**Table-top robot arm with gripper**

**Who and why**
- Mailrooms and small packing shops want to hand over the picking of envelopes from boxes. They run the machines themselves, next to people, and pay for every repair.
- Product: a six-axis collaborative robot arm with an electric two-finger gripper. The control box already exists.

**Work**
- Payload: 3 kg at the tool face, on top of the gripper.
- Reach: 480 mm from the base axis to the tool face, with the gripper pointing down and its tips at table height.
- Grips anything from one thin envelope to an 8 mm bundle.
- First three axes at least 150°/s, last three 300°/s.
- All axes but the elbow turn at least 300° each way; the last turns without end.
- Repeatability ±0.1 mm.
- Measures the tool's load in six directions, up to 10 N m.

**People nearby**
- A pressing fingertip stays under 200 N/cm² at 140 N (ISO/TS 15066).
- If power fails at standstill, the tool face sinks less than 25 mm under full load.
- A trapped person can push the arm away without power or tools.

**Fits to**
- Stand: four M6 bolts and two 5 mm dowels on a 110 mm circle. The foot stays within 150 mm, cable exit excepted.
- Tools: ISO 9409-1-50-4-M6, with an M8 eight-pin socket.
- Control box: one cable with 48 V, 300 W mean, and an RS-485 pair.

**Limits**
- At most 13 kg with gripper, so that one person can move it.
- Indoors, IP54.

**Repair**
- A failed joint is exchanged on site with hand tools.
- Drive electronics can be reached without taking the arm apart.

**Making**
- 4,000 a year, by a robot builder with its own machining and bench assembly. It can't cut gear teeth or wind motors.

# The design

**1. What the load asks of each axis**

The worst case is the arm stretched level. The links are 243.55 and 213.2 mm. The wrist adds hypot(85.35, 92.1) = 126 mm, so the tool face lies 582 mm from the shoulder axis. The payload alone asks 3 × 9.81 × 0.582 = 17.1 N m there. With the arm and gripper I estimate 38.5 N m at the shoulder, 19.2 at the elbow and 6 at wrist 1, still to be tested.

With the gripper down and its tips on the table, the two links rise by 15° and the tool face stands 543 mm from the base axis. The brief asks for 480.

**2. Six closed joints in three sizes**

Each joint holds its own motor, gear, brake, encoders and board, so a failed one is exchanged whole. Motors in the base with belts would save weight further out, but every repair would open several links.

One joint size for all axes would be simpler. But gear and motor weigh 859 g in the large size and 284 g in the small one. Three large wrists add 1.7 kg at 457 mm or more: 7.7 N m on the shoulder, which then needs 46 N m against the 44 its motor can hold. So there are two large joints (Ø87), one medium (Ø75) and three small (Ø64).

**3. A gear without backlash**

A planetary gear with 3 arcminutes of play moves the tool by 0.47 mm at 543 mm, far over the ±0.1 mm allowed. Direct drive would need 38.5 N m from a motor that gives 0.63. I buy strain wave gears with a crossed roller bearing, which also carries the next link. Their catalogue ratio is 100; with the flexspline held in the housing it becomes 101.

| | Large | Medium | Small |
|---|---|---|---|
| Motor, held without end | 0.63 N m | 0.32 | 0.16 |
| Passed by the gear | 70 % | 70 % | 60 % |
| At the joint, rated | 44 N m | 22 | 9 |
| Peak limit | 56 N m | 28 | 12 |
| Asked, static | 38.5 N m | 19.2 | 6 |
| Gear's limit as a cycle mean | 51 N m | 14 | 9 |

180°/s needs 3,030 rpm from the motor, and 360°/s at the wrists needs 6,060.

The gear's cam is pressed on the motor shaft, so an eccentric shaft would force the gear. The seats that carry the shaft are therefore held to a 0.012 mm position zone.

**4. A brake that holds, yet gives way**

A friction brake's magnet must lift the whole clamping force. I use a pin instead. A spring of about 0.5 N pushes it up into a star on the motor shaft, and a small solenoid pushes it clear.

The star has four arms, so a joint turns at most 90/101 = 0.9° before it is caught. Over levers of 582, 339 and 126 mm that is about 16 mm of sinking. Two arms would give about 33 mm and miss the target.

The star is clamped by a disc spring and slips at about 90, 45 and 16 N m at the joint. That is meant to let a person push the arm away.

**5. Wires through turning joints**

Supply and bus are four wires that run from board to board through an Ø8 bore in every joint but the last. They take the twist of up to a full turn each way. In the shoulder the free run is 178 mm, so 360/0.178 = 2,020° a metre, against the 2,550 that the wire bears. Wrist 2 comes closest to its limit: 135 mm give 2,670° a metre, and its thinner wire bears 2,990. Wrist 3 turns without end, so it gets a slip ring.

The steel tube round the wires turns with the output and carries an absolute encoder ring. The joint therefore knows its angle within a turn at switch-on.

**6. Links, seams and splash**

- **Housings and elbow:** die-cast A380, powder coated. 24,000 housings a year justify dies with three slides. Cores have 1.3° of draft, and seats, deck, ports and threads are machined.
- **Tubes:** 6061-T6, turned from thick extruded tube. The upper one is Ø66/56. At 108 N m, where the shoulder's brake slips with the gear's drag, its stress is 108,000 × 33 / 449,000 = 8 MPa, so strength doesn't set the size. The bore ends only 0.1 mm short of the M3 screws' tips at the elbow end, as in the forearm tube. A screw may be 0.29 mm too long and stand 0.2 mm into the wires' room, so both bores must become 1 mm narrower.
- **Base:** 6061-T6, forged as a cup, then turned and milled. Its foot is Ø128.
- **Seams:** a spigot sits in the next link's port behind radial countersunk screws, ten M4, eight M3 or six M3. A PTFE ring bridges the 0.3 mm gap and a stretched rubber ring presses it down. Both slide aside for service.
- **Caps:** moulded PP on a foam seal, each held by three screws, with the drive board below.

**7. Inside pieces**

- Motor shaft: 42CrMo4, hardened where seals run, and ground.
- Brake hub and output flange: turned C45.
- Bearing plate: turned 6061-T6.
- Brake star: 301 spring steel, cut by laser.
- Bought: gears, frameless motors, bearings, seals, encoders, solenoids, slip ring and gripper.

**8. The tool end and the fingers**

A three-spoke 7075-T6 sensor body sits between wrist and tool flange. Each spoke is 4 × 5 mm and carries two strain gauge bridges.

The fingers are 3 mm sheet, cut and bent once. The end face is 35.3 × 2.2 mm, so 140 N on one tip gives 180 N/cm². A sharp edge would slip between envelopes more easily but would break the pressure limit. A 10 mm lead-in thins the blade to that blunt end. The blades lean in by 0.6°, so the tips meet before the jaws bottom and even one envelope is gripped. Open, the tips stand 10.8 mm apart.

**Building one joint**
1. Bond front bearing and stator into the housing; fit the shaft, seal, wave spring and bearing plate.
2. Set the brake's slip torque on the bench and press the clutch on while the shaft's nose can still be backed.
3. Fit the gear, then the output flange with its wire tube.
4. Add the tube's bearing, brake pin, board, output encoder and wire plate. Run the joint in.

**Building and repairing the arm**
1. Join the links from base to tool housing, feeding each wire set through before its seam closes. The earth screws go in after the first joint.
2. Screw each seam and slide its rings over the screws before the next link goes on.
3. Fit the base cover and tool board, plug in the tool board's leads, then fit the sensor and tool flange.
4. Plug in the drive boards, close the caps, then fit the gripper.
5. To change a joint, open the caps on both sides, unplug, slide the rings aside and undo the radial screws. At wrist 3 the gripper, tool flange and sensor come off first, to free the slip ring's leads.
6. A board comes out under its own cap once the wire plate and output encoder ring are off. At wrist 3 the slip ring's torque arm is slid off sideways after the wire plate, to free the encoder ring.

**Check against the brief**
- **3 kg payload:** static torque is within every motor's rating. Missed as a continuous cycle at the elbow: 19.2 N m with the forearm level exceeds the gear's 14 N m mean, so such work needs lighter phases until the elbow gets a large joint, whose gear bears 51. That joint reaches 9 mm further, so the forearm must move over. Gear and motor add 0.28 kg, or 0.7 N m at the shoulder; with housing and links on top, the shoulder's 44 N m must be checked again. The arm isn't rated for 3 kg between the fingertips.
- **Reach:** met, 543 mm.
- **Grip:** met for 8 mm by the 10.8 mm opening; single envelopes to be tested.
- **Speed:** met by the ratings, 180 and 360°/s against 150 and 300.
- **Turning range:** met by the joints themselves, 360° each way and endless at wrist 3. Missed at the shoulder on a flat table: the upper arm is 244 mm long and its axis only 152 mm high, so it can't swing through below. A taller base won't help, as the elbow would hit it. Question to the buyer: is a swing over the top, from table to table, enough? There are no end stops, so the controller must count the turns. Wire life is to be tested: if the wires stick and only the stretch on the axis twists, they reach about 1.4 times their limit.
- **Repeatability, load sensing and IP54:** to be tested.
- **Fingertip pressure:** met as a mean over the end face, 180 N/cm². Peaks at its edges and the controller's 140 N limit are to be tested.
- **Sinking:** to be tested. Brake travel gives about 16 mm at worst, but the clutch may slip a little further as it catches the sinking arm.
- **Pushing free:** missed where the stretched, loaded arm must be lifted; to be tested elsewhere. With gear drag the shoulder slips at about 108 N m, or 186 N at the tool with the arm stretched, and more when it is bent or must be lifted. Lifting the stretched, loaded arm by its elbow, 244 mm out, takes (108 + 38.5) / 0.244 = 600 N, the weight of 61 kg, which is too much for a trapped person. Softer disc springs, matched to each joint's own load, must bring that down, yet pass the sinking test with a reserve for wear. As the shoulder must still hold 38.5 N m, over 2 × 38.5 / 0.244 = 316 N will remain; whether a trapped person manages that is open.
- **Stand, tool face and socket:** met; four M6 bolts and two 5 mm dowels sit on 110 mm, and the foot is Ø128 of 150. The tool face has four M6 threads on 50 mm, a Ø31.5 recess and a 6 mm pin hole; the M8 socket has eight pins.
- **Supply:** 48 V and RS-485 pair met, both in one cable. Lifting at full speed takes 38.5 × 3.14 / 0.7 = 173 W at the shoulder before motor losses. All axes together can pass 300 W, so the controller must hold the mean.
- **Mass:** met as drawn, 11.45 kg of 13. The larger elbow joint adds 0.28 kg and a heavier housing, so the sum must be done again.
- **Repair:** met by layout; the time is to be tested. At wrist 3 the slip ring's torque arm is a fork that slides off its spindle, so that encoder ring and board lift over it. Until the wire plate is off, its slot lets the fork's peg move only 0.65 mm, too little for the fork to come off. A fixed arm, 11.5 mm long, wouldn't pass the encoder ring's 10 mm bore, and a failed board would cost the whole joint.
- **Volume:** 4,000 a year suits the dies and moulds; not costed.

One more weak spot: a wrist's brake star stays elastic only to about three quarters of full speed. When the supply fails in motion, the turning motor must feed its board, which brakes to a third of full speed before it lets the pin up. But if the board's own fuse F1 blows, nothing holds the pin down, so the star must become springy enough for a catch at full speed.

**To do next**

The model below still lacks these changes. All five points hold up its release.
1. Weaken the clutches, then push a bent arm off by hand and lift a stretched, loaded one by its elbow.
2. Enlarge the elbow joint, move the forearm over and check the shoulder's torque again.
3. Get the buyer's answer on the shoulder.
4. Make the wrists' brake star springier and catch it at full speed.
5. Narrow the bores of both tubes.

design.py (build123d, millimetres) builds the pieces and their assembly, and ends with product, the parts list, where each made piece names the folder of its shop programs. Its other words: bodies: what moves as one, the first standing still; joins: how the copies of a body hold; joints: a tree, each at 0 in the pose drawn; stops: copies that meet at the end of a range; couples: gears, screws, belts and cables; followers: pushed along until they touch; springs: their two ends; order: each copy with the way it comes from, and how far; show: about six seconds of the product at work; stands: false if it is held, hung or bolted down; mounted: what a wall, door or bench holds; yearly: how many are made in a year; spec: the ratings, loads, sizes and flows of such a product; drives: what moves each axis; tools: tool points with their payload; harnesses: wires and cables with their ends, holds and runs, cut to length; tolerances: datums, sizes and fits that matter, by piece. Part 1 of 3:

FILE: design.py
import functools
import math
from collections import defaultdict
from dataclasses import dataclass

from build123d import *


# ---------------------------------------------------------------- axes and pose
SHOULDER_HEIGHT = 151.85
UPPER_ARM = 243.55
FOREARM = 213.2
UPPER_OFFSET = 120  # the tubes and axis 5 lie so far beside axis 1
FOREARM_OFFSET = 27
WRIST_OFFSET = 131.05
WRIST_LENGTH = 85.35
TOOL_LENGTH = 92.1
POSE = {"base": -21, "shoulder": -119.5, "elbow": -102.5, "wrist 1": -25, "wrist 2": 100, "wrist 3": -58}
LIMITS = {"base": 360, "shoulder": 360, "elbow": 160, "wrist 1": 360, "wrist 2": 360}

# ---------------------------------------------------------------- threads and screws
# All screws and standoffs but the earth screw go in with medium threadlocker
PITCH = {2: 0.4, 2.5: 0.45, 3: 0.5, 4: 0.7, 6: 1, 8: 0.5, 20: 0.5}
COUPLING_PITCH = 1  # M8 x 1 screw locking, IEC 61076-2-104
CLEARANCE_HOLE = {2: 2.2, 2.5: 2.9, 3: 3.4, 4: 4.5, 6: 6.6}
CAP_HEAD = {2: 3.8, 2.5: 4.5, 3: 5.5, 4: 7, 6: 10}  # ISO 4762
SUNK_HEAD = {3: 5.6, 4: 7.5, 6: 11}  # DIN 965
SINK = 0.2  # countersunk heads lie so far under the face
RUN_OUT = 2  # pitches drilled beyond a blind thread
POINT = 0.3  # length of a drill's point, in diameters

# ---------------------------------------------------------------- all joints
GAP = 0.3  # between two links, under the band
BAND_STEP = 1.2  # a port's lip is turned down by this for the two rings
TRACK, TRACK_BREAK = 1.8, 0.2  # the next link is cut down to the lip's diameter over this length, and left bare of paint
SLIDE_RING, SLIDE_RING_PLAY = 0.5, 0.2  # the PTFE ring bridges the gap, runs on the track and ends so far short of its shoulder
SLIDE_RING_GRIP = 0.03  # on the radius of lip and track
FLAT_RING, FLAT_RING_OVER = 1.35, 1  # the rubber lies on the PTFE alone, and presses it onto the track over this length
FLAT_RING_STRETCH = 0.025
PLAY = 0.02  # on the radius of pilots and bonded seats
CENTRING = 0.005  # on the radius of the pilots of gear and bearing plate, H6 on h6: with the pressed cam they keep it within 0.02 of the gear's axis
SEAT_POSITION = 0.012  # zone for the seats that carry the motor shaft
CAM_PRESS = 0.022  # on the diameter of the wave generator's seat, p5: this fit alone takes the gear's outward thrust
SEAT = 0.01  # on the diameter of the motor bearings' seats, H7
JOURNAL = 0.005  # on the diameter of their journals, k5
SHAFT_BAND = 0.004  # journals and cam seat are ground within this of their size, either way
PIN_POSITION = 0.02  # zone for the pin hole and the register of the tool's face
PRESS = 0.03  # on the diameter of the wire tube's foot
HUB_PRESS, HUB_BAND = 0.014, 0.005  # the brake hub's bore, N6, grips the rear journal and the tube's bearing: its undersize, and its band either way
PIN_PRESS = 0.02  # a pressed pin's hole is reamed so much under
LEAD_IN = 0.4
WALL = 2.0  # housing at its rim
DRAFT = 1.3  # die-cast cores
STOCK = 0.5  # on cast faces that are machined
SHOULDER = 1.0  # that a spigot stops on
CROTCH = 4  # blend between barrel and port
PORT_UNDER = 0.3  # the port is so much thinner than the barrel
SLEEVE = 2.5  # wall round the stator
RIB = 6
POST_INSET = 7  # standoffs and cap screws, from the outside
PIN_INSET, PIN_ANGLE = 9, 120  # brake pin
PIN_D, PIN_PLAY, PIN_NECK, PIN_STEM_D, PIN_STEM, PIN_TRAVEL = 5, 0.04, 1.8, 2.2, 4, 2
BUSH_D, BUSH_LENGTH, BUSH_SLOT, BUSH_DEPTH = 8, 8, 10, 6  # the pin's guide, DIN 179, and its room under the deck
SPRING_D, SPRING_WIRE, SPRING_FITTED, SPRING_FREE, SPRING_HOLE = 2.8, 0.2, 8, 15, 3.2  # 0.39 N with the pin up, 0.54 N with it down
WAY_INSET = 9  # flat of plate and board that the wires pass
LEAD_SLOT, LEAD_DEPTH, LEAD_ANGLE = 8, 8, -20  # for the motor's leads
END_TURNS, STATOR_DROP = 3.5, 2.5
REAR_BEARING = (15, 24, 5)  # 6802
BEARING_LAND, BEARING_RELIEF, SEAL_STOP = 1.3, 0.4, 0.8  # the housing bears on the front bearing's outer ring alone
NOSE_SEAL = (13, 19, 3)
FLANGE_CORD, BRIM_CORD = 1, 1.5  # O-rings on the gear's two faces
GROOVE_SHARE, GROOVE_ROOM = 0.75, 0.5  # a groove's depth as a share of the cord, and its width over the cord
TUBE_BEARING = (10, 15, 4)  # 6700
SHAFT_BORE = 11
TUBE_D, TUBE_BORE, TUBE_SLIP = 10, 8, 0.01  # wire tube, ground g6
MOUTH_R, MOUTH_ANGLE, MOUTH_DEPTH, MOUTH_D = 2.5, 35, 1.1, 9  # tube and flange form a bell mouth for the wires, and meet so deep in it
RATIO = 101

# Heights over the deck, which is the top of the stator's sleeve
PLATE_T, PLATE_WEB, PLATE_PILOT, PLATE_LIP = 5, 3, 1.5, 1
BUSH_Z, BUSH_WALL = PLATE_T - BUSH_LENGTH, 1.5
FENCE_Z, FENCE_T, FENCE_GAP, FENCE_BREAK = 11.5, 1, 0.5, 9
REAR_BEARING_Z = -4.5
WAVE_D, WAVE_W, WAVE_T, WAVES = 23.8, 2.5, 0.3, 3  # the seat centres it, half a millimetre clear of the brake hub
HUB_Z = REAR_BEARING_Z + REAR_BEARING[2]
STAR_Z, STAR_T, STAR_SEAT, STAR_ARMS = 5.6, 1.5, 20, 4
STAR_RING, STAR_TIP, STAR_BLEND = 26, 2, 4
CLUTCH_D, CLUTCH_PLAY, HUB_FLANGE, HUB_FLATS = 30, 0.3, 1.8, 18.4
THRUST_D, THRUST_T, THRUST_FLATS = CLUTCH_D + 1, 0.6, HUB_FLATS + CLUTCH_PLAY / 2
DISC_Z, DISC_RESERVE = STAR_Z + STAR_T + THRUST_T, 0.25  # the disc spring stands half a turn of its nut short of flat
NUT_D, NUT_T, NUT_HOLE = 28, 2, 2
WASHER_SET = 0.2
MOTOR_RING_Z, MOTOR_RING_T, MOTOR_RING_BORE, MOTOR_RING_D = 10.8, 2, 18, 28
HUB_TOP = MOTOR_RING_Z + MOTOR_RING_T
SHAFT_TOP = HUB_TOP - TUBE_BEARING[2]
PIN_Z, PIN_SHOULDER, PIN_TOP = BUSH_Z - PIN_TRAVEL, STAR_Z + STAR_T - PIN_TRAVEL, 9
LOWER_POST, UPPER_POST, CAP_POST = 10, 15, 7
BOARD_Z, BOARD_T, BOARD_BORE, PLUNGER_HOLE = PLATE_T + LOWER_POST, 1.6, 12, 4.6
BOARD_TOP = BOARD_Z + BOARD_T
OUTPUT_RING_Z, OUTPUT_RING_T, OUTPUT_RING_D, TUBE_TOP = 19, 3, 21, 28.5
CLAMP_Z, CLAMP_R, CLAMP_SEAT, CLAMP_SLIT = 26, 7.5, 2.5, 0.6
WIRE_PLATE_Z, WIRE_PLATE_T, WIRE_PLATE_BORE = BOARD_TOP + UPPER_POST, 1.5, 8
CAP_POST_Z = WIRE_PLATE_Z + WIRE_PLATE_T
GROMMET_BORE, GROMMET_SLIT = 2.2, 0.2
SLIP_RING_Z, SLIP_RING_TOP, SLIP_RING_D, SLIP_RING_SPINDLE = TUBE_TOP - 10, CAP_POST_Z + 1, 7.9, 2.5
TORQUE_ARM, TORQUE_ARM_Z, TORQUE_ARM_T, TORQUE_PEG, TORQUE_SLOT = 7.5, TUBE_TOP + 0.9, 0.8, 2, (3.3, 2.3)  # it keeps the slip ring's spindle from turning
TORQUE_FLATS = 1.9  # across the spindle's flats, which the arm slides onto
POST_HOLE, POST_THREAD, POST_TAP = 3.2, 5.5, 6.5
READER = (5, 7, 1.9)
MOTOR_READER, OUTPUT_READER_R = (-12, 0), 9.2
SOLENOID, SOLENOID_SCREWS, SOLENOID_POLE = (10, 11, 20), 15, 6
PLUNGER_D, PLUNGER_ROD, PLUNGER_FOOT = 4, 1.5, 3.6

CAP_WALL, CAP_FLOOR, CAP_POCKET = 1.7, 1.5, 6.6
CAP_ROWS = [(-0.2, 0), (0.7, 0.35), (1.8, 0.67), (3.1, 0.86), (5, 0.965), (7.5, 1)]  # inset from the barrel, share of the height
CAP_BEAD, CAP_BEAD_HEIGHT, CAP_SKIRT, CAP_PLAY = 1.5, 1.3, 2.7, 0.3
GASKET_W, GASKET_T, GASKET_SQUEEZED = 3.1, 3, 2.05  # closed-cell foam


@dataclass(frozen=True)
class Size:
    """One size of joint. Z is its axis, toward the cap; the port lies along X."""
    name: str
    r: float  # barrel
    port: float  # axis to the port's face
    out: float  # port's axis to the output end
    lip: float  # length of the port's lip
    bore: float  # radius of the port's bore
    rim: float  # height of the slanted rim on the axis
    slant: float
    crown: float  # height of the cap's top on the axis
    crown_slant: float
    spread: float  # two cap screws stand so many degrees beside the port, the third opposite
    deck: float
    seam_screw: float
    seam_count: int
    gear_r: float
    spline_r: float
    flex_r: float
    spline_depth: float  # output end to the crossed roller bearing
    gear_depth: float  # output end to the web
    web: float
    gear_screw: float
    gear_count: int
    gear_screw_length: float
    flange_screw_length: float
    stator_r: float
    stack: float
    rotor_r: float
    bearing: tuple
    seal: tuple
    disc: tuple  # the brake's disc spring: thickness and free height
    star_root: float  # width of the star's arms at its ring
    flange_ring: float  # bores of the O-rings under the circular spline and on the flexspline's brim
    brim_ring: float

    end = property(lambda s: -s.out)
    floor = property(lambda s: s.end + s.gear_depth)
    bearing_z = property(lambda s: s.floor + s.seal[2] + SEAL_STOP + BEARING_RELIEF)
    hub_top = property(lambda s: s.bearing_z + s.bearing[2])
    stack_z = property(lambda s: s.deck - STATOR_DROP - END_TURNS - s.stack)
    spline_z = property(lambda s: s.end + 0.5)
    flange_z = property(lambda s: s.end - GAP - s.lip)
    cam_top = property(lambda s: s.end + s.spline_depth + 4)
    cam_seat = property(lambda s: s.bearing[0] / 2 - 1)
    cam_flat = property(lambda s: s.cam_seat - 0.7)
    rotor_seat = property(lambda s: s.bearing[0] / 2 + 1)
    tube_z = property(lambda s: s.flange_z + MOUTH_DEPTH)
    nose_z = property(lambda s: s.spline_z - NOSE_SEAL[2])
    nut_z = property(lambda s: DISC_Z + s.disc[0] + DISC_RESERVE)
    notch_depth = property(lambda s: (s.lip + KEY_D) / 2 + 0.3)
    lip_r = property(lambda s: s.r - BAND_STEP)
    gear_circle = property(lambda s: s.gear_r - s.gear_screw)
    spline_circle = property(lambda s: s.spline_r - s.gear_screw)
    plate_r = property(lambda s: s.r - 3.8)
    board_r = property(lambda s: s.r - 3.1)
    star_r = property(lambda s: s.r - PIN_INSET - PIN_NECK / 2 - 0.5)
    cap_seat = property(lambda s: s.rim + GASKET_SQUEEZED / math.cos(math.radians(s.slant)))
    post_angles = property(lambda s: (s.spread, 180, -s.spread))
    posts = property(lambda s: [polar(s.r - POST_INSET, a) for a in s.post_angles])
    pin = property(lambda s: polar(s.r - PIN_INSET, PIN_ANGLE))
    gear_holes = property(lambda s: circle_of(s.gear_circle, s.gear_count, 0 if s.gear_count == 8 else 180 / s.gear_count))
    spline_holes = property(lambda s: circle_of(s.spline_circle, s.gear_count, 180 / s.gear_count))
    rim_plane = property(lambda s: Plane((0, 0, s.rim)).rotated((0, -s.slant, 0)))


# The first line of each size is its outside
LARGE = Size("Large", r=43.5, port=60, out=59.7, lip=9, bore=39.5, rim=32.6, slant=18, crown=53.5, crown_slant=8, spread=60,
             deck=1.5, seam_screw=4, seam_count=10, gear_r=40, spline_r=30, flex_r=21.8, spline_depth=7, gear_depth=22, web=6,
             gear_screw=3, gear_count=12, gear_screw_length=20, flange_screw_length=12,
             stator_r=30, stack=16, rotor_r=18, bearing=(20, 32, 7), seal=(20, 26, 4), disc=(0.55, 1.35), star_root=5, flange_ring=45, brim_ring=65)
MEDIUM = Size("Medium", r=37.5, port=54, out=50.7, lip=7, bore=34, rim=28.6, slant=18, crown=52.5, crown_slant=6, spread=60,
              deck=2, seam_screw=3, seam_count=8, gear_r=35, spline_r=25, flex_r=18, spline_depth=6.5, gear_depth=21.5, web=5.5,
              gear_screw=3, gear_count=8, gear_screw_length=20, flange_screw_length=10,
              stator_r=25, stack=12, rotor_r=15, bearing=(17, 26, 5), seal=(17, 23, 3), disc=(0.45, 1.15), star_root=5, flange_ring=37, brim_ring=55)
SMALL = Size("Small", r=32, port=39.5, out=45.55, lip=7, bore=28.5, rim=29.6, slant=10, crown=48.5, crown_slant=4, spread=52,
             deck=0, seam_screw=3, seam_count=6, gear_r=29, spline_r=20.5, flex_r=14.3, spline_depth=5, gear_depth=16, web=5.5,
             gear_screw=2.5, gear_count=6, gear_screw_length=16, flange_screw_length=10,
             stator_r=20, stack=10, rotor_r=13, bearing=(17, 26, 5), seal=(17, 23, 3), disc=(0.35, 0.9), star_root=4, flange_ring=29, brim_ring=45)
SEAM_SCREW_LENGTH, SEAM_THREAD = 8, 7
KEY_D, KEY_LENGTH, KEY_PROUD, KEY_HOLE, KEY_NOTCH = 3, 6, 2, 6.5, 3.1  # the pin that clocks a spigot in its port

# ---------------------------------------------------------------- links
LONG_PORT = WRIST_OFFSET - FOREARM_OFFSET - SMALL.out - GAP  # wrist 2 has a longer neck
ELBOW_JOINT_PORT = UPPER_OFFSET - FOREARM_OFFSET - MEDIUM.out - GAP
ELBOW_TUBE_PORT, ELBOW_WALL = 49.5, 3.5
UPPER_LENGTH = UPPER_ARM - LARGE.port - MEDIUM.port  # between the ports' faces
UPPER_D, UPPER_BORE, UPPER_FLARES = 66, 56, (11, 5)
FOREARM_LENGTH = FOREARM - ELBOW_TUBE_PORT - SMALL.port
FOREARM_D, FOREARM_BORE, FOREARM_FLARES = 54, 45, (6, 6)
TUBE_LAND, TUBE_BLEND = 3.5, 5
LABEL_Z, LABEL_H, LABEL_ARC, LABEL_T = 21, 57, 206, 0.1

BASE_D, BASE_FOOT, BASE_CONE = 128, 20, 74
BASE_HEIGHT = SHOULDER_HEIGHT - LARGE.out - GAP
BASE_MOUTH, BASE_ROOM, BASE_THROAT, BASE_LEDGE_Z = 38.5, 34, 25, 70
EARTH_CIRCLE, EARTH_TAP, EARTH_WASHER_T, EARTH_LUG_T = 59, 6, 0.4, 0.8  # under the ledge, for the cable's earth core and its screen
BASE_CIRCLE, BASE_BOLT, BASE_COUNTERBORE, BASE_DOWEL, BASE_DOWEL_DEPTH = 110, 6, 11, 5, 8
POCKET_FLOOR, POCKET_ROOT, POCKET_R, POCKET_OPENING, BOLT_SEAT = 24, 47, 9, 110, 17.5
COVER_D, COVER_T, COVER_RECESS, COVER_CIRCLE, COVER_TAP = 100, 2, 2.3, 92, 7.5
BASE_GASKET, BASE_GASKET_T, BASE_GASKET_SEAT = (77.5, 84.5), 2, 42.5  # closed-cell foam
BASE_GASKET_TOP = COVER_RECESS + 1.35
SLOT_W, SLOT_H, CABLE_D, CABLE_Z = 14, 16, 7.5, 9  # the cable's slot at the back
SLOT_KEY_X, SLOT_KEY_D, GROMMET_SQUEEZE = 50, 18, 0.25  # the round pocket that keeps the grommet in the slot

# ---------------------------------------------------------------- tool end: heights over the tool face, ISO 9409-1-50-4-M6
TOOL_D, TOOL_CIRCLE, TOOL_RECESS, TOOL_RECESS_DEPTH, TOOL_PIN, TOOL_FLANGE_T = 63, 50, 31.5, 6.2, 6, 9.7
TOOL_TOP = TOOL_LENGTH - SMALL.out - GAP
SENSOR_GAP, SENSOR_SEAL_T, SENSOR_TOP, SENSOR_PILOT = 0.7, 1, 17, 1.5
SENSOR_HUB, SENSOR_RIM, SENSOR_SPIGOT = 11.5, 21, 6
SPOKE_W, SPOKE_H, SPOKE_ROOT, GAUGE_T, GAUGE_LENGTH = 4, 5, 1.6, 0.3, 6
SENSOR_CIRCLE, HUB_CIRCLE, HUB_SCREW, SENSOR_TAP, SENSOR_SEAL = 55, 16, 4, 7.5, (42, 62.4)
TOOL_ROOM, TOOL_LUG, TOOL_LUG_W, TOOL_LUG_BORE, TOOL_LUG_ROOT = 49, 4, 7, 32, 3.2  # three lugs carry the board
TOOL_BOARD_Z = TOOL_TOP - SMALL.lip - TOOL_LUG
TOOL_BOARD_D, TOOL_BOARD_BORE, TOOL_BOARD_CIRCLE = 47, 8, 39
SOCKET_Z, SOCKET_SEAT, SOCKET_FACE = 28.5, 30.8, 11
TOOL_PINS = {"AI2": "white", "AI3": "brown", "DI1": "green", "DI0": "yellow", "+24V": "grey", "DO1": "pink", "DO0": "blue", "GND": "red"}  # M8 socket, pins 1 to 8
ADAPTER_D, ADAPTER_T, ADAPTER_SPIGOT, ADAPTER_DEPTH = 70, 3, 64, 10
ADAPTER_COUNTERBORE, ADAPTER_TAP = 7, 8
GRIPPER_TURN = 50
GRIPPER_D, GRIPPER_HEAD, GRIPPER_LENGTH, GRIPPER_SCREW_Z = 90, 30, 108, -5.5
LIGHT_Z, LIGHT_H = -24, 4
COLLAR_CIRCLE, COLLAR_ANGLE, COLLAR_POCKET = 77, 70, 4.6  # the screws of the gripper's collar
GRIPPER_BODY, GRIPPER_CORNER, GRIPPER_TAPER = (70, 52), 10, 2
JAW_STROKE, JAW_HEIGHT, FINGER_GAP = 6, 4, 3
FINGER_T, FINGER_BEND, FINGER_FOOT, FINGER_ROOT, FINGER_WIDTH, FINGER_SHOULDER = 3, 3, 16, 40, 72, 22
FINGER_LENGTH, FINGER_SIDE, FINGER_TIP, FINGER_CORNER = 63, 55, 40, 10
FINGER_WEDGE, FINGER_EDGE = 10, 2.2  # a lead-in with a blunt end: 140 N on one tip alone stay under the 200 N/cm2 of ISO/TS 15066
FINGER_TOE = 0.6  # degrees: the tips meet first, and the rest of the stroke bends the blades with the full grip
FINGER_HOLES = [(11, -7), (11, 7)]


# ================================================================ shared features
def polar(r, angle):
    return r * math.cos(math.radians(angle)), r * math.sin(math.radians(angle))


def circle_of(r, count, first=0):
    return [polar(r, first + 360 * k / count) for k in range(count)]


def taper(length, angle=DRAFT):
    return length * math.tan(math.radians(angle))


def section(points):
    """Half section for a revolve about Z: corners (r, z), or (r, z, radius) where it is rounded."""
    with BuildSketch(Plane.XZ) as sketch:
        with BuildLine():
            Polyline(*[p[:2] for p in points], close=True)
        make_face()
        for r, z, radius in (p for p in points if len(p) == 3):
            fillet(sketch.vertices().sort_by_distance((r, z, 0))[0], radius)
    return sketch.sketch


def turned(points):
    with BuildPart() as piece:
        revolve(section(points), Axis.Z)
    return piece.part


def ring(bore, outside, height, z=0):
    return turned([(bore / 2, z), (outside / 2, z), (outside / 2, z + height), (bore / 2, z + height)])


def o_ring(bore, cord):
    with BuildPart() as piece:
        Torus((bore + cord) / 2, cord / 2)
    return piece.part


def groove_sizes(bore, cord):
    """A face groove whose outer wall backs its O-ring: inner and outer diameter, and depth."""
    return bore - 2 * GROOVE_ROOM, bore + 2 * cord, GROOVE_SHARE * cord


@functools.cache
def drilled(d, depth):
    """A drilled hole with its point, from z = 0 down."""
    return turned([(0, 0), (d / 2, 0), (d / 2, -depth), (0, -depth - POINT * d)])


@functools.cache
def tapped(d, depth):
    """A tapped hole with its run-out, from z = 0 down."""
    core, bottom = (d - PITCH[d]) / 2, depth + RUN_OUT * PITCH[d]
    return turned([(0, SINK), (d / 2, SINK), (d / 2, -depth), (core, -depth), (core, -bottom), (0, -bottom - 2 * POINT * core)])


@functools.cache
def countersunk(d, depth):
    """A close clearance hole for a DIN 965 head, from z = 0 down."""
    mouth, hole = SUNK_HEAD[d] / 2 + SINK, d / 2 + 0.1
    return turned([(0, 1), (mouth + 1, 1), (hole, hole - mouth), (hole, -depth), (0, -depth)])


def radial(r, z, count, first=0):
    """Places round Z, each with its own Z pointing outward."""
    return [Rot(0, 0, first + 360 * k / count) * Pos(r, 0, z) * Rot(0, 90, 0) for k in range(count)]


def side_port(distance):
    """A seam's frame on a port along X: at the port's face, Z out of the port."""
    return Plane((distance, 0, 0), x_dir=(0, 1, 0), z_dir=(1, 0, 0)).location


def lip_holes(s):
    return radial(s.lip_r, -s.lip / 2, s.seam_count)


def spigot_holes(s):
    return radial(s.bore - PLAY, -s.lip / 2, s.seam_count)


def key_place(s):
    """On the spigot, between the first two screws."""
    return radial(s.bore - PLAY, -s.lip / 2, 1, 180 / s.seam_count)[0]


def key_notch(s):
    """The notch in a port's lip that the spigot's pin slides into."""
    with BuildPart() as notch:
        with PolarLocations(s.bore + 1, 1, 180 / s.seam_count):
            Box(6, KEY_NOTCH, 2 * s.notch_depth)
    return notch.part


def port_cuts(s):
    """What is machined off a cast port, in the seam's frame: face, band seat and bore."""
    return turned([(0, 2), (0, -s.lip), (s.bore, -s.lip), (s.bore, -LEAD_IN), (s.bore + LEAD_IN, 0), (s.lip_r, 0), (s.lip_r, -s.lip), (s.r + 5, -s.lip), (s.r + 5, 2)])


def lip_outline(s, z):
    """A turned port with its face at z, from the outside over the lip to the bore's floor."""
    return [(s.lip_r, z - s.lip), (s.lip_r, z), (s.bore + LEAD_IN, z), (s.bore, z - LEAD_IN), (s.bore, z - s.lip)]


def port_cone(s, port):
    """The drafted core of a port whose face lies at z = port, down to z = 0."""
    r = s.bore - SHOULDER
    return turned([(0, 0), (r - taper(port - s.lip), 0), (r + taper(s.lip + STOCK), port + STOCK), (0, port + STOCK)])


# ================================================================ joint housings: die castings with three cores
@functools.cache
def housing_skin(s, port):
    """The tee as the die's halves form it."""
    with BuildPart() as tee:
        Cylinder(s.r, 2 * (s.out + STOCK), rotation=(0, 0, 180))
        with BuildSketch(Plane.YZ.rotated((90, 0, 0))):
            Circle(s.r - PORT_UNDER)
        extrude(amount=port + STOCK)
        fillet([e for e in tee.edges() if e.geom_type not in (GeomType.LINE, GeomType.CIRCLE)], CROTCH)
        split(bisect_by=s.rim_plane, keep=Keep.BOTTOM)
    return tee.part


def barrel_room(s):
    """The drafted room inside the barrel, from the web up."""
    top, web, plate = s.rim + taper(s.r, s.slant), s.floor + s.web, s.deck + PLATE_T
    return turned([(0, web), (s.r - WALL - taper(top - web), web, 1), (s.r - WALL - taper(top - plate) + 0.05, plate), (s.r - WALL, top), (0, top)])


@functools.cache
def motor_core(s):
    """The core from the cap's end: all the barrel's room but the stator's sleeve, the bearing's hub and five ribs."""
    web, top, hub = s.floor + s.web, s.deck + STOCK, s.bearing[1] / 2 + 2
    seat, below, bearing = s.stator_r - 0.3, s.stator_r - 1.3, s.bearing[1] / 2 - 0.4
    with BuildPart() as core:
        add(barrel_room(s))
        revolve(section([(0, web - 1), (s.stator_r + SLEEVE + taper(top - web + 1), web - 1), (s.stator_r + SLEEVE, top), (seat, top),
                         (seat - 0.15, s.deck - LEAD_DEPTH), (seat - taper(top - s.stack_z), s.stack_z + STOCK), (below, s.stack_z + STOCK), (below - 0.3, web, 0.8),
                         (hub + 0.2, web, 0.8), (hub, s.hub_top), (0, s.hub_top)]), Axis.Z, mode=Mode.SUBTRACT)
        for angle in (*s.post_angles, PIN_ANGLE, -PIN_ANGLE):
            with BuildSketch(Plane(Rot(0, 0, angle) * Plane.YZ.offset(s.stator_r + 1).location)):
                foot = RIB / 2 + taper(top - web + 1, 1)
                Polygon((-foot, web - 1), (foot, web - 1), (RIB / 2, top), (-RIB / 2, top), align=None)
            extrude(amount=s.r - s.stator_r, mode=Mode.SUBTRACT)
        revolve(section([(0, s.bearing_z + STOCK), (bearing - 0.3, s.bearing_z + STOCK), (bearing, s.hub_top), (0, s.hub_top)]), Axis.Z)
        # Slots for the motor's leads and for the brake pin's bush
        for angle, width, depth, reach in ((LEAD_ANGLE, LEAD_SLOT, LEAD_DEPTH, s.stator_r + SLEEVE + 2), (PIN_ANGLE, BUSH_SLOT, BUSH_DEPTH, s.r)):
            with BuildSketch(Plane.YZ.rotated((0, 0, angle))):
                Polygon((0.4 - width / 2, s.deck - depth), (width / 2 - 0.4, s.deck - depth), (width / 2, top + 1), (-width / 2, top + 1), align=None)
            add(extrude(amount=reach, mode=Mode.PRIVATE) & barrel_room(s))
    return core.part


@functools.cache
def gear_core(s):
    """The core from the output end: the gear's room, the seal's seat and the shaft's hole."""
    mouth, seal, hole = s.gear_r - 0.3, s.seal[1] / 2 - 0.4, s.seal[0] / 2 + 1
    floor, step = s.floor - STOCK, s.floor + s.seal[2] - STOCK
    return turned([(0, s.end - STOCK), (mouth, s.end - STOCK), (mouth - taper(s.gear_depth), floor, 1), (seal, floor), (seal - 0.2, step),
                   (hole, step), (hole - 0.1, s.bearing_z + STOCK), (0, s.bearing_z + STOCK)])


@functools.cache
def port_core(s, port):
    """The core from the port, which goes round the wall of the gear's room."""
    web = s.floor + s.web
    with BuildPart() as core:
        add(port_cone(s, port), rotation=(0, 90, 0))
        revolve(section([(0, s.end), (s.r - 0.6, s.end), (s.r - 0.6, web + 1.2), (0, web + 1.2 + taper(s.r, 5))]), Axis.Z, mode=Mode.SUBTRACT)
        add(barrel_room(s), mode=Mode.SUBTRACT)
    return core.part


def housing(s, port):
    seal, hole, bearing, spot = s.seal[1] / 2, s.seal[0] / 2 + 1.5, (s.bearing[1] + SEAT) / 2, s.plate_r + 0.4
    land, relief = s.bearing[1] / 2 - BEARING_LAND, s.bearing_z - BEARING_RELIEF
    with BuildPart() as piece:
        add(housing_skin(s, port))
        for core in (motor_core(s), gear_core(s), port_core(s, port)):
            add(core, mode=Mode.SUBTRACT)
        # The slide ring's track, and the seats of gear, seal and bearing
        revolve(section([(0, s.end - 1), (s.r + 1, s.end - 1), (s.r + 1, s.end + TRACK), (s.lip_r, s.end + TRACK), (s.lip_r, s.end + TRACK_BREAK), (s.lip_r - TRACK_BREAK, s.end),
                         (s.gear_r + LEAD_IN, s.end), (s.gear_r, s.end + LEAD_IN), (s.gear_r, s.floor),
                         (seal + LEAD_IN, s.floor), (seal, s.floor + LEAD_IN), (seal, s.floor + s.seal[2]), (hole, s.floor + s.seal[2]), (hole, relief), (land, relief), (land, s.bearing_z),
                         (bearing, s.bearing_z), (bearing, s.hub_top - LEAD_IN), (bearing + 2 * LEAD_IN, s.hub_top + LEAD_IN), (0, s.hub_top + LEAD_IN)]), Axis.Z, mode=Mode.SUBTRACT)
        add(ring(*groove_sizes(s.brim_ring, BRIM_CORD), s.floor), mode=Mode.SUBTRACT)
        # The stator's seat and the deck
        revolve(section([(0, s.stack_z), (s.stator_r, s.stack_z), (s.stator_r, s.deck - LEAD_IN), (s.stator_r + LEAD_IN, s.deck), (spot, s.deck),
                         (spot, s.deck + 1), (0, s.deck + 1)]), Axis.Z, mode=Mode.SUBTRACT)
        with Locations(side_port(port)):
            add(port_cuts(s), mode=Mode.SUBTRACT)
            add(key_notch(s), mode=Mode.SUBTRACT)
            with Locations(lip_holes(s)):
                add(countersunk(s.seam_screw, 4), mode=Mode.SUBTRACT)
        with Locations([Pos(x, y, s.floor) * Rot(180, 0, 0) for x, y in s.gear_holes]):
            add(tapped(s.gear_screw, s.web + 1), mode=Mode.SUBTRACT)
        with Locations([Pos(x, y, s.deck) for x, y in s.posts]):
            add(tapped(3, POST_TAP), mode=Mode.SUBTRACT)
        with Locations((*s.pin, s.deck)):
            add(drilled(SPRING_HOLE, SPRING_FITTED - PIN_Z - POINT * (SPRING_HOLE - SPRING_D)), mode=Mode.SUBTRACT)
    return piece.part


def make_large_housing():
    return housing(LARGE, LARGE.port)


def make_medium_housing():
    return housing(MEDIUM, MEDIUM.port)


def make_small_housing():
    return housing(SMALL, SMALL.port)


def make_long_wrist_housing():
    return housing(SMALL, LONG_PORT)


# ================================================================ caps, gaskets and bands
def slanted(r, z, slope):
    """The face that a plane through (0, 0, z), rising toward the port, cuts from a cylinder of radius r."""
    with BuildSketch(Plane((0, 0, z)).rotated((0, -math.degrees(math.atan(slope)), 0))) as sketch:
        Ellipse(r * math.hypot(1, slope), r)
    return sketch.sketch


def cap_dome(s, wall):
    """The cap's outside over its bead, or with a wall the room in it."""
    foot, top = s.cap_seat, s.crown - wall
    with BuildPart() as dome:
        loft([slanted(s.r - inset - wall, foot + (top - foot) * share, taper(1 - share, s.slant) + taper(share, s.crown_slant)) for inset, share in CAP_ROWS])
    return dome.part


@functools.cache
def cap_skin(s):
    """The cap as the mould's cavity forms it: dome, bead and three screw pockets."""
    slope, floor = taper(1, s.slant), s.deck + CAP_POST_Z + CAP_POST
    with BuildPart() as skin:
        add(cap_dome(s, 0))
        loft([slanted(s.r + CAP_BEAD - inset, s.cap_seat + z, slope) for inset, z in ((0, -CAP_SKIRT), (0.1, CAP_BEAD_HEIGHT - 0.6), (0.6, CAP_BEAD_HEIGHT))], ruled=True)
        with Locations([Pos(x, y, floor) for x, y in s.posts]):
            add(turned([(0, 0), (POST_HOLE / 2, 0), (POST_HOLE / 2 + 0.05, CAP_FLOOR), (CAP_POCKET / 2, CAP_FLOOR), (CAP_POCKET / 2 + 0.3, 17), (0, 17)]), mode=Mode.SUBTRACT)
    return skin.part


@functools.cache
def cap_room(s):
    """The mould's core: the room in the cap, less three bosses that join the wall."""
    slope = taper(1, s.slant)
    with BuildPart() as room:
        add(cap_dome(s, CAP_WALL))
        with BuildSketch(Plane.XY.offset(s.deck + CAP_POST_Z + CAP_POST)):
            with Locations([Rot(0, 0, a) * Pos(s.r - POST_INSET + 4, 0) for a in s.post_angles]):
                SlotCenterToCenter(8, CAP_POCKET + 2.4)
        extrude(amount=18, taper=-1, mode=Mode.SUBTRACT)
        loft([slanted(s.r + CAP_PLAY + 0.1, s.cap_seat - CAP_SKIRT, slope), slanted(s.r + CAP_PLAY, s.cap_seat, slope)])
    return room.part


def cap(s):
    with BuildPart() as piece:
        add(cap_skin(s))
        add(cap_room(s), mode=Mode.SUBTRACT)
    return piece.part


def make_large_cap():
    return cap(LARGE)


def make_medium_cap():
    return cap(MEDIUM)


def make_small_cap():
    return cap(SMALL)


def gasket_radii(s):
    return [(r / math.cos(math.radians(s.slant)), r) for r in (s.r, s.r - GASKET_W)]


def gasket(s):
    outer, inner = gasket_radii(s)
    with BuildPart() as piece:
        with BuildSketch():
            Ellipse(*outer)
            Ellipse(*inner, mode=Mode.SUBTRACT)
        extrude(amount=GASKET_T)
    return piece.part


def make_large_gasket():
    return gasket(LARGE)


def make_medium_gasket():
    return gasket(MEDIUM)


def make_small_gasket():
    return gasket(SMALL)


def slide_ring(s):
    bore = 2 * (s.lip_r - SLIDE_RING_GRIP)
    return ring(bore, bore + 2 * SLIDE_RING, s.lip + GAP + TRACK - SLIDE_RING_PLAY)


def make_large_slide_ring():
    return slide_ring(LARGE)


def make_medium_slide_ring():
    return slide_ring(MEDIUM)


def make_small_slide_ring():
    return slide_ring(SMALL)


def flat_ring(s):
    seat = s.lip_r + SLIDE_RING
    return ring(round(2 * seat * (1 - FLAT_RING_STRETCH), 1), 2 * (seat + FLAT_RING), s.lip + GAP + FLAT_RING_OVER)


def make_large_flat_ring():
    return flat_ring(LARGE)


def make_medium_flat_ring():
    return flat_ring(MEDIUM)


def make_small_flat_ring():
    return flat_ring(SMALL)


# ================================================================ base, tubes and elbow
def base_outline():
    return [(COVER_D / 2 + 0.2, 0), (BASE_D / 2 - 0.5, 0), (BASE_D / 2, 0.5), (BASE_D / 2, BASE_FOOT, 6), (LARGE.r, BASE_CONE, 20),
            (LARGE.r, BASE_HEIGHT - LARGE.lip), *lip_outline(LARGE, BASE_HEIGHT), (BASE_THROAT, BASE_HEIGHT - LARGE.lip),
            (BASE_THROAT, BASE_LEDGE_Z), (BASE_ROOM, BASE_LEDGE_Z), (BASE_MOUTH, BASE_GASKET_TOP), (BASE_GASKET_SEAT, BASE_GASKET_TOP),
            (BASE_GASKET_SEAT, COVER_RECESS), (COVER_D / 2 + 0.2, COVER_RECESS)]


def bolt_pocket():
    """The vee over one base bolt, opening along X."""
    half = POCKET_OPENING / 2
    apex = POCKET_ROOT + POCKET_R - POCKET_R / math.sin(math.radians(half))
    x, y = polar(45, half)
    with BuildSketch() as sketch:
        Polygon((apex, 0), (apex + x, -y), (apex + x, y), align=None)
        fillet(sketch.vertices().sort_by(Axis.X)[0], POCKET_R)
    return sketch.sketch


BASE_BOLTS = circle_of(BASE_CIRCLE / 2, 4, 45)
BASE_DOWELS = circle_of(BASE_CIRCLE / 2, 2, 90)
COVER_HOLES = circle_of(COVER_CIRCLE / 2, 4, 20)
EARTH_HOLES = circle_of(EARTH_CIRCLE / 2, 2, 90)


def make_base():
    """The cable leaves along X."""
    with BuildPart() as piece:
        revolve(section(base_outline()), Axis.Z)
        with BuildSketch(Plane.XY.offset(POCKET_FLOOR)):
            with PolarLocations(0, 4, 45):
                add(bolt_pocket())
        extrude(amount=BASE_CONE, mode=Mode.SUBTRACT)
        with Locations([Pos(x, y, POCKET_FLOOR) for x, y in BASE_BOLTS]):
            CounterBoreHole(CLEARANCE_HOLE[BASE_BOLT] / 2, BASE_COUNTERBORE / 2, POCKET_FLOOR - BOLT_SEAT)
        with Locations((BASE_D / 2 - 10, 0, 0)):
            Box(40, SLOT_W, 2 * SLOT_H, mode=Mode.SUBTRACT)
        with Locations((SLOT_KEY_X, 0, 0)):
            Cylinder(SLOT_KEY_D / 2, 2 * SLOT_H, mode=Mode.SUBTRACT)
        with Locations([Pos(x, y, BASE_LEDGE_Z) * Rot(180, 0, 0) for x, y in EARTH_HOLES]):
            add(tapped(3, EARTH_TAP), mode=Mode.SUBTRACT)
        with Locations([Pos(x, y, 0) * Rot(180, 0, 0) for x, y in BASE_DOWELS]):
            add(drilled(BASE_DOWEL - 0.2, BASE_DOWEL_DEPTH + 1), mode=Mode.SUBTRACT)
            Hole(BASE_DOWEL / 2, BASE_DOWEL_DEPTH)
        with Locations([Pos(x, y, COVER_RECESS) * Rot(180, 0, 0) for x, y in COVER_HOLES]):
            add(tapped(3, COVER_TAP), mode=Mode.SUBTRACT)
        with Locations((0, 0, BASE_HEIGHT)):
            add(key_notch(LARGE), mode=Mode.SUBTRACT)
            with Locations(lip_holes(LARGE)):
                add(countersunk(LARGE.seam_screw, 4), mode=Mode.SUBTRACT)
    return piece.part


def make_base_cover():
    """Its tongue keeps the cable's grommet in the slot"""
    with BuildPart() as piece:
        with BuildSketch() as plan:
            Circle(COVER_D / 2)
            with Locations((BASE_D / 2 - 12, 0)):
                Rectangle(20, SLOT_W - 0.6)
            fillet(plan.vertices().filter_by(lambda v: v.X > COVER_D / 2), 1.5)
        extrude(amount=COVER_T)
        with Locations([Pos(x, y, 0) * Rot(180, 0, 0) for x, y in COVER_HOLES]):
            add(countersunk(3, 3), mode=Mode.SUBTRACT)
    return piece.part


def make_base_gasket():
    return ring(*BASE_GASKET, BASE_GASKET_T)


def cable_bore():
    with BuildPart() as bore:
        with Locations((BASE_MOUTH - 1, 0, CABLE_Z)):
            Cylinder(CABLE_D / 2 - GROMMET_SQUEEZE, 60, rotation=(0, 90, 0), align=(Align.CENTER, Align.CENTER, Align.MIN))
    return bore.part


def make_cable_grommet():
    """At its free size: slot and cover squeeze it onto the cable"""
    inner, outer = BASE_MOUTH - 1, BASE_D / 2 + 3
    with BuildPart() as piece:
        with BuildSketch(Plane.XY.offset(COVER_RECESS - GROMMET_SQUEEZE)):
            with Locations(((inner + outer) / 2, 0)):
                Rectangle(outer - inner, SLOT_W + 2 * GROMMET_SQUEEZE)
            with Locations((SLOT_KEY_X, 0)):
                Circle(SLOT_KEY_D / 2 + GROMMET_SQUEEZE)
        extrude(amount=SLOT_H - COVER_RECESS + 2 * GROMMET_SQUEEZE)
        with BuildSketch(Plane.YZ.offset(outer)):
            with Locations((0, CABLE_Z)):
                Circle(SLOT_W / 2 - 0.5)
        extrude(amount=12, taper=4)
        Cylinder(BASE_GASKET_SEAT, 2 * BASE_GASKET_TOP, mode=Mode.SUBTRACT)
        add(cable_bore(), mode=Mode.SUBTRACT)
    return piece.part


def tube_outline(length, d, bore, flares, first, second):
    """A tube with two flared ends; its spigots lie in ports whose faces are at z = 0 and z = length."""
    def tube_end(s, flare):
        r = s.bore - PLAY
        return [(bore / 2, -s.lip), (r - LEAD_IN, -s.lip), (r, LEAD_IN - s.lip), (r, GAP), (s.lip_r, GAP), (s.lip_r, GAP + TRACK), (s.r, GAP + TRACK),
                (s.r, TUBE_LAND, 2), (d / 2, TUBE_LAND + flare, TUBE_BLEND)]
    return tube_end(first, flares[0]) + [(r, length - z, *blend) for r, z, *blend in reversed(tube_end(second, flares[1]))]


UPPER_TUBE = (UPPER_LENGTH, UPPER_D, UPPER_BORE, UPPER_FLARES, LARGE, MEDIUM, 180)
FOREARM_TUBE = (FOREARM_LENGTH, FOREARM_D, FOREARM_BORE, FOREARM_FLARES, SMALL, SMALL, 0)


def far_seam(length, turn):
    return Pos(0, 0, length) * Rot(180, 0, turn)


def arm_tube(length, d, bore, flares, first, second, turn):
    with BuildPart() as piece:
        revolve(section(tube_outline(length, d, bore, flares, first, second)), Axis.Z)
        for s, seam in ((first, Location()), (second, far_seam(length, turn))):
            with Locations([seam * hole for hole in spigot_holes(s)]):
                add(tapped(s.seam_screw, SEAM_THREAD), mode=Mode.SUBTRACT)
            with Locations(seam * key_place(s)):
                Hole((KEY_D - PIN_PRESS) / 2, KEY_HOLE)
    return piece.part


def make_upper_tube():
    return arm_tube(*UPPER_TUBE)


def make_forearm_tube():
    return arm_tube(*FOREARM_TUBE)


def make_rating_label():
    """A film round the upper tube."""
    r = UPPER_D / 2
    with BuildPart() as piece:
        film = section([(r, LABEL_Z), (r + LABEL_T, LABEL_Z), (r + LABEL_T, LABEL_Z + LABEL_H), (r, LABEL_Z + LABEL_H)])
        revolve(film.rotate(Axis.Z, -LABEL_ARC / 2), Axis.Z, LABEL_ARC)
    return piece.part


def elbow_bend(wall):
    """A quarter bend from the medium seam (along Z) to the small one (along X)."""
    x, z = ELBOW_TUBE_PORT - SMALL.lip, ELBOW_JOINT_PORT - MEDIUM.lip
    with BuildPart() as bend:
        for angle in range(0, 91, 15):
            c, s = polar(1, angle)
            outer = Vector(x - (x + MEDIUM.r) * c, 0, z - (z + SMALL.r) * s)
            inner = Vector(x - (x - MEDIUM.r) * c, 0, z - (z - SMALL.r) * s)
            across = inner - outer
            with BuildSketch(Plane((inner + outer) / 2, x_dir=across, z_dir=across.cross(Vector(0, 1, 0)))):
                Circle(across.length / 2 - wall)
        loft()
    return bend.part


ELBOW_SEAMS = ((MEDIUM, Pos(0, 0, ELBOW_JOINT_PORT)), (SMALL, side_port(ELBOW_TUBE_PORT)))


@functools.cache
def elbow_skin():
    with BuildPart() as skin:
        add(elbow_bend(0))
        for s, seam in ELBOW_SEAMS:
            with BuildSketch(Plane(seam).offset(-s.lip)):
                Circle(s.lip_r + STOCK)
            extrude(amount=s.lip + STOCK)
    return skin.part


@functools.cache
def elbow_core(s, seam):
    """As much of the bend's room as a straight core from that port reaches."""
    port = seam.position.length
    with BuildPart() as core:
        add(elbow_bend(ELBOW_WALL))
        with BuildSketch(Plane(seam).offset(-s.lip)):
            Circle(s.r)
        extrude(amount=s.lip + 1)
        with Locations(seam * Pos(0, 0, -port - 12)):
            add(port_cone(s, port + 12), mode=Mode.INTERSECT)
    return core.part


def make_elbow():
    with BuildPart() as piece:
        add(elbow_skin())
        for s, seam in ELBOW_SEAMS:
            add(elbow_core(s, seam), mode=Mode.SUBTRACT)
        for s, seam in ELBOW_SEAMS:
            with Locations(seam):
                add(port_cuts(s), mode=Mode.SUBTRACT)
                add(key_notch(s), mode=Mode.SUBTRACT)
                with Locations(lip_holes(s)):
                    add(countersunk(s.seam_screw, 4), mode=Mode.SUBTRACT)
    return piece.part


# ================================================================ inside a joint: gear and output
def roller_path(s, play):
    """The crossed rollers' square path, from its lower to its upper edge."""
    z, half = (s.end + s.spline_depth + s.floor - 2) / 2, (s.gear_depth - s.spline_depth) / 5
    return [(s.spline_r + play, z - half), (s.spline_r + half + play, z), (s.spline_r + play, z + half)]


def output_bearing(s):
    """Outer ring of the gear unit's sealed crossed roller bearing."""
    z = s.end + s.spline_depth
    with BuildPart() as piece:
        revolve(section([(s.spline_r + 0.05, z), *roller_path(s, 0.05), (s.spline_r + 0.05, s.floor - 2), (s.gear_r - CENTRING, s.floor - 2), (s.gear_r - CENTRING, z)]), Axis.Z)
        with Locations(s.gear_holes):
            Cylinder(CLEARANCE_HOLE[s.gear_screw] / 2, 2 * s.out, mode=Mode.SUBTRACT)
    return piece.part


def circular_spline(s):
    """The rigid ring of 202 teeth, with the bearing's inner ring and rollers."""
    teeth = s.end + s.spline_depth
    with BuildPart() as piece:
        revolve(section([(s.flex_r + 0.05, s.spline_z), (s.spline_r - LEAD_IN, s.spline_z), (s.spline_r, s.spline_z + LEAD_IN), *roller_path(s, 0),
                         (s.spline_r, s.floor - 2.3), (s.flex_r + 1, s.floor - 2.3), (s.flex_r + 1, teeth), (s.flex_r + 0.05, teeth)]), Axis.Z)
        with Locations([Pos(x, y, s.spline_z) for x, y in s.spline_holes]):
            Hole(s.gear_screw / 2, 7)
    return piece.part


def flexspline(s):
    """The hat of 200 teeth; its brim comes sealed to the bearing, and is clamped to the housing's web over an O-ring."""
    with BuildPart() as piece:
        revolve(section([(s.flex_r - 0.5, s.spline_z + 0.5), (s.flex_r, s.spline_z + 0.5), (s.flex_r, s.floor - 1.5), (s.spline_r + 1, s.floor - 1.5), (s.spline_r + 1, s.floor - 2),
                         (s.gear_r - CENTRING, s.floor - 2), (s.gear_r - CENTRING, s.floor - LEAD_IN), (s.gear_r - LEAD_IN, s.floor), (s.spline_r + 1, s.floor),
                         (s.spline_r + 1, s.floor - 1), (s.flex_r - 0.5, s.floor - 1)]), Axis.Z)
        with Locations(s.gear_holes):
            Cylinder(CLEARANCE_HOLE[s.gear_screw] / 2, 2 * s.out, mode=Mode.SUBTRACT)
    return piece.part


def wave_generator(s):
    """The cam in its thin ball bearing; its bore has a flat, and is pressed on up to the shaft's shoulder."""
    r, low, high = s.flex_r - 0.55, s.spline_z + 0.7, s.end + s.spline_depth + 0.5
    with BuildPart() as piece:
        revolve(section([(0, low), (r, low), (r, high), (s.cam_seat + 2.5, high), (s.cam_seat + 2.5, s.cam_top), (0, s.cam_top)]), Axis.Z)
        with BuildSketch():
            Circle(s.cam_seat)
            split(bisect_by=Plane.YZ.offset(s.cam_flat + PLAY), keep=Keep.BOTTOM)
        extrude(amount=-s.out, mode=Mode.SUBTRACT)
    return piece.part

def flange_outline(s):
    r, collar, pilot, seal, tube = s.bore - PLAY, s.spline_z + 1.7, s.spline_r + PLAY, NOSE_SEAL[1] / 2, TUBE_D / 2
    mouth = MOUTH_D / 2 + taper(MOUTH_DEPTH, MOUTH_ANGLE)
    return [(mouth + MOUTH_R, s.flange_z), (r - LEAD_IN, s.flange_z), (r, s.flange_z + LEAD_IN), (r, s.end - GAP), (pilot + 2, s.end - GAP), (pilot + 2, collar),
            (pilot + LEAD_IN, collar), (pilot, collar - LEAD_IN), (pilot, s.spline_z), (seal + LEAD_IN, s.spline_z), (seal, s.spline_z - LEAD_IN),
            (seal, s.nose_z), (tube + 0.3, s.nose_z), (tube, s.nose_z - 0.3), (tube, s.tube_z), (MOUTH_D / 2, s.tube_z), (mouth, s.flange_z, MOUTH_R)]


def output_flange(s):
    with BuildPart() as piece:
        revolve(section(flange_outline(s)), Axis.Z)
        add(ring(*groove_sizes(s.flange_ring, FLANGE_CORD), s.spline_z - GROOVE_SHARE * FLANGE_CORD), mode=Mode.SUBTRACT)
        with Locations([Pos(x, y, s.flange_z) * Rot(180, 0, 0) for x, y in s.spline_holes]):
            CounterBoreHole(CLEARANCE_HOLE[s.gear_screw] / 2, s.gear_screw, s.gear_screw + SINK)
        with Locations((0, 0, s.end - GAP)):
            with Locations(spigot_holes(s)):
                add(tapped(s.seam_screw, SEAM_THREAD), mode=Mode.SUBTRACT)
            with Locations(key_place(s)):
                Hole((KEY_D - PIN_PRESS) / 2, KEY_HOLE)
    return piece.part


def wire_tube_outline(s):
    """Its foot is pressed into the output flange, and its top runs in a ball bearing."""
    top, foot, r, bore = s.deck + TUBE_TOP, (TUBE_D + PRESS) / 2, (TUBE_D - TUBE_SLIP) / 2, TUBE_BORE / 2
    return [(MOUTH_D / 2, s.tube_z), (foot - 0.3, s.tube_z), (foot, s.tube_z + 0.3), (foot, s.nose_z), (r, s.nose_z), (r, top - 0.3), (r - 0.3, top),
            (bore + 0.3, top), (bore, top - 0.3), (bore, s.tube_z + (MOUTH_D / 2 - bore) / taper(1, MOUTH_ANGLE), MOUTH_R)]


def wire_tube(s):
    return turned(wire_tube_outline(s))


def lip_seal(bore, outside, width):
    r = bore / 2
    return turned([(r, 0.4), (r + 0.7, 0.4), (r + 1.3, width - 1), (outside / 2 - 1, width - 1), (outside / 2 - 1, 0), (outside / 2, 0),
                   (outside / 2, width - 0.3), (outside / 2 - 0.3, width), (r + 0.7, width), (r, 1)])


# ================================================================ inside a joint: motor
def stator(s):
    """Twelve wound teeth, with the end turns potted."""
    bore = s.rotor_r + 0.4
    with BuildPart() as piece:
        with BuildSketch(Plane.XY.offset(s.stack_z)):
            Circle(s.stator_r - PLAY)
            Circle(bore, mode=Mode.SUBTRACT)
            with PolarLocations(bore, 12):
                Rectangle(1.6, 1.2, mode=Mode.SUBTRACT)
        extrude(amount=s.stack)
    return piece.part


def winding(s):
    """One end's turns, standing on z = 0."""
    return turned([(s.rotor_r + 1.6, 0), (s.stator_r - 2, 0), (s.stator_r - 2, END_TURNS, 1.2), (s.rotor_r + 1.6, END_TURNS, 1.2)])


def rotor(s):
    """Fourteen magnets on a steel ring."""
    with BuildPart() as piece:
        with BuildSketch(Plane.XY.offset(s.stack_z)):
            Circle(s.rotor_r)
            Circle(s.rotor_seat + PLAY, mode=Mode.SUBTRACT)
            with PolarLocations(s.rotor_r, 14):
                Rectangle(2.6, 0.7, mode=Mode.SUBTRACT)
        extrude(amount=s.stack)
        chamfer(piece.edges().filter_by(GeomType.CIRCLE).group_by(SortBy.RADIUS)[0], LEAD_IN)
    return piece.part


def shaft_seats(s):
    """Diameters for nose seal, wave generator, front bearing with its seal, rotor and rear bearing."""
    return NOSE_SEAL[0], 2 * s.cam_seat + CAM_PRESS, s.bearing[0] + JOURNAL, 2 * s.rotor_seat, REAR_BEARING[0] + JOURNAL


def shaft_outline(s, stock=0):
    """Stock is left on all seats and journals, which are ground after hardening."""
    bore, tip, top, rear_z = SHAFT_BORE / 2, s.nose_z + 0.5, s.deck + SHAFT_TOP, s.deck + REAR_BEARING_Z
    nose, cam, front, magnets, rear = [d / 2 + stock for d in shaft_seats(s)]
    return [(bore, tip), (nose - 0.3, tip), (nose, tip + 0.6), (nose, s.spline_z + 0.5, 0.4), (cam - LEAD_IN, s.spline_z + 0.5), (cam, s.spline_z + 0.5 + LEAD_IN),
            (cam, s.cam_top), (front - stock - 0.3, s.cam_top), (front, s.cam_top + 1), (front, s.hub_top), (s.rotor_seat + 0.3, s.hub_top), (s.rotor_seat + 0.3, s.hub_top + 1),
            (s.rotor_seat + 1.2, s.hub_top + 1), (s.rotor_seat + 1.2, s.stack_z), (magnets, s.stack_z), (magnets, rear_z - 1.2), (REAR_BEARING[0] / 2 + 1.3, rear_z - 0.5),
            (REAR_BEARING[0] / 2 + 1.3, rear_z), (rear, rear_z), (rear, top - 0.5), (rear - 0.3, top), (bore + 1.1, top), (bore, top - 1.1)]


def motor_shaft(s):
    with BuildPart() as piece:
        revolve(section(shaft_outline(s)), Axis.Z)
        with Locations((s.cam_flat, 0, s.cam_top)):
            Box(5, 20, 20, align=(Align.MIN, Align.CENTER, Align.MAX), mode=Mode.SUBTRACT)
    return piece.part


def chamfered_ring(bore, outside, width, inner, outer):
    a, b = bore / 2, outside / 2
    corners = [(a + inner, 0), (b - outer, 0), (b, outer), (b, width - outer), (b - outer, width), (a + inner, width), (a, width - inner), (a, inner)]
    return turned(list(dict.fromkeys(corners)))


def bearing_inner(bore, outside, width):
    return chamfered_ring(bore, bore + 0.32 * (outside - bore), width, 0.3, 0)


def bearing_outer(bore, outside, width):
    return chamfered_ring(bore + 0.32 * (outside - bore) + 0.1, outside, width, 0, 0.3)


def plate_outline(s):
    """The rear bearing's seat reaches in between the end turns; the thick rim holds the brake pin's bush, and a fence keeps the wires off the star."""
    seat, pilot, rim, lip = (REAR_BEARING[1] + SEAT) / 2, s.stator_r - CENTRING, s.r - PIN_INSET - BUSH_D / 2 - BUSH_WALL, PLATE_WEB - PLATE_LIP
    inner, outer = s.star_r + FENCE_GAP, s.star_r + FENCE_GAP + FENCE_T
    return [(seat + LEAD_IN, REAR_BEARING_Z), (seat + 1.8, REAR_BEARING_Z), (seat + 1.8, -PLATE_PILOT), (pilot - LEAD_IN, -PLATE_PILOT), (pilot, LEAD_IN - PLATE_PILOT),
            (pilot, 0), (s.plate_r, 0), (s.plate_r, PLATE_T), (outer, PLATE_T), (outer, FENCE_Z), (inner, FENCE_Z), (inner, PLATE_T),
            (rim, PLATE_T), (rim, PLATE_WEB), (seat - 1.7, PLATE_WEB), (seat - 1.7, lip), (seat, lip), (seat, REAR_BEARING_Z + LEAD_IN)]


def bearing_plate(s):
    with BuildPart() as piece:
        revolve(section(plate_outline(s)), Axis.Z)
        split(bisect_by=Plane.YZ.offset(s.r - WAY_INSET), keep=Keep.BOTTOM)
        with Locations(s.posts):
            Hole(POST_HOLE / 2)
        with Locations(s.pin):
            Hole((BUSH_D - PIN_PRESS) / 2)
        with BuildSketch(Plane.XY.offset(PLATE_T)), Locations(*s.posts, s.pin):
            Circle(FENCE_BREAK / 2)
        extrude(amount=FENCE_Z, mode=Mode.SUBTRACT)
    return piece.part


# ================================================================ inside a joint: brake, encoders and board, all about the deck
def hub_outline(stock=0):
    """Stock is left in the bore and on the friction face, which are ground after hardening."""
    bore, neck = HUB_BORE / 2 - stock, MOTOR_RING_BORE / 2 - PLAY
    foot, r, under = REAR_BEARING[0] / 2 + 1.3, STAR_SEAT / 2, STAR_Z - HUB_FLANGE
    return [(bore + 0.3, HUB_Z), (foot, HUB_Z), (foot, under, 0.5), (CLUTCH_D / 2, under), (CLUTCH_D / 2, STAR_Z + stock),
            (r, STAR_Z + stock), (r, MOTOR_RING_Z - 0.3), (r - 0.3, MOTOR_RING_Z), (neck, MOTOR_RING_Z), (neck, HUB_TOP - 0.3), (neck - 0.3, HUB_TOP),
            (bore + 0.3, HUB_TOP), (bore, HUB_TOP - 0.3), (bore, HUB_Z + 0.3)]


HUB_BORE = TUBE_BEARING[1] - HUB_PRESS
HUB_FLATS_Z = STAR_Z + STAR_T - 0.4
NUT_HOLES = circle_of((STAR_SEAT + NUT_D) / 4, 2)


def make_brake_hub():
    """Pressed on the motor shaft. Star, thrust washer and disc spring lie between its flange and the nut."""
    with BuildPart() as piece:
        revolve(section(hub_outline()), Axis.Z)
        with Locations((0, 0, HUB_FLATS_Z)), PolarLocations(HUB_FLATS / 2, 2):
            Box(5, STAR_SEAT, HUB_TOP, align=(Align.MIN, Align.CENTER, Align.MIN), mode=Mode.SUBTRACT)
    return piece.part


def brake_star(s):
    """When the pin catches an arm it slips, greased, between the hub's flange and the thrust washer.
    Its slim ring and tapered arms are light and springy: at full speed it strikes with 0.3 kN (large), 0.4 (medium) or 0.8 (small)."""
    foot, root, tip = STAR_RING / 2 - 0.5, s.star_root / 2, STAR_TIP / 2
    with BuildPart() as piece:
        with BuildSketch() as plan:
            Circle(STAR_RING / 2)
            with PolarLocations(0, STAR_ARMS):
                Polygon((foot, -root), (s.star_r, -tip), (s.star_r, tip), (foot, root), align=None)
            fillet(plan.vertices().filter_by(lambda v: Vector(v).length < STAR_RING / 2 + 1), STAR_BLEND)
            fillet(plan.vertices().filter_by(lambda v: Vector(v).length > s.star_r - 0.1), 0.5)
            Circle((STAR_SEAT + CLUTCH_PLAY) / 2, mode=Mode.SUBTRACT)
        extrude(amount=STAR_T)
    return piece.part


def make_thrust_washer():
    """The hub's flats turn it, so that neither spring nor nut is rubbed."""
    with BuildPart() as piece:
        with BuildSketch() as hole:
            Circle((STAR_SEAT + CLUTCH_PLAY) / 2)
            Rectangle(THRUST_FLATS, THRUST_D, mode=Mode.INTERSECT)
        Cylinder(THRUST_D / 2, THRUST_T, align=(Align.CENTER, Align.CENTER, Align.MIN))
        extrude(hole.sketch, THRUST_T, mode=Mode.SUBTRACT)
    return piece.part
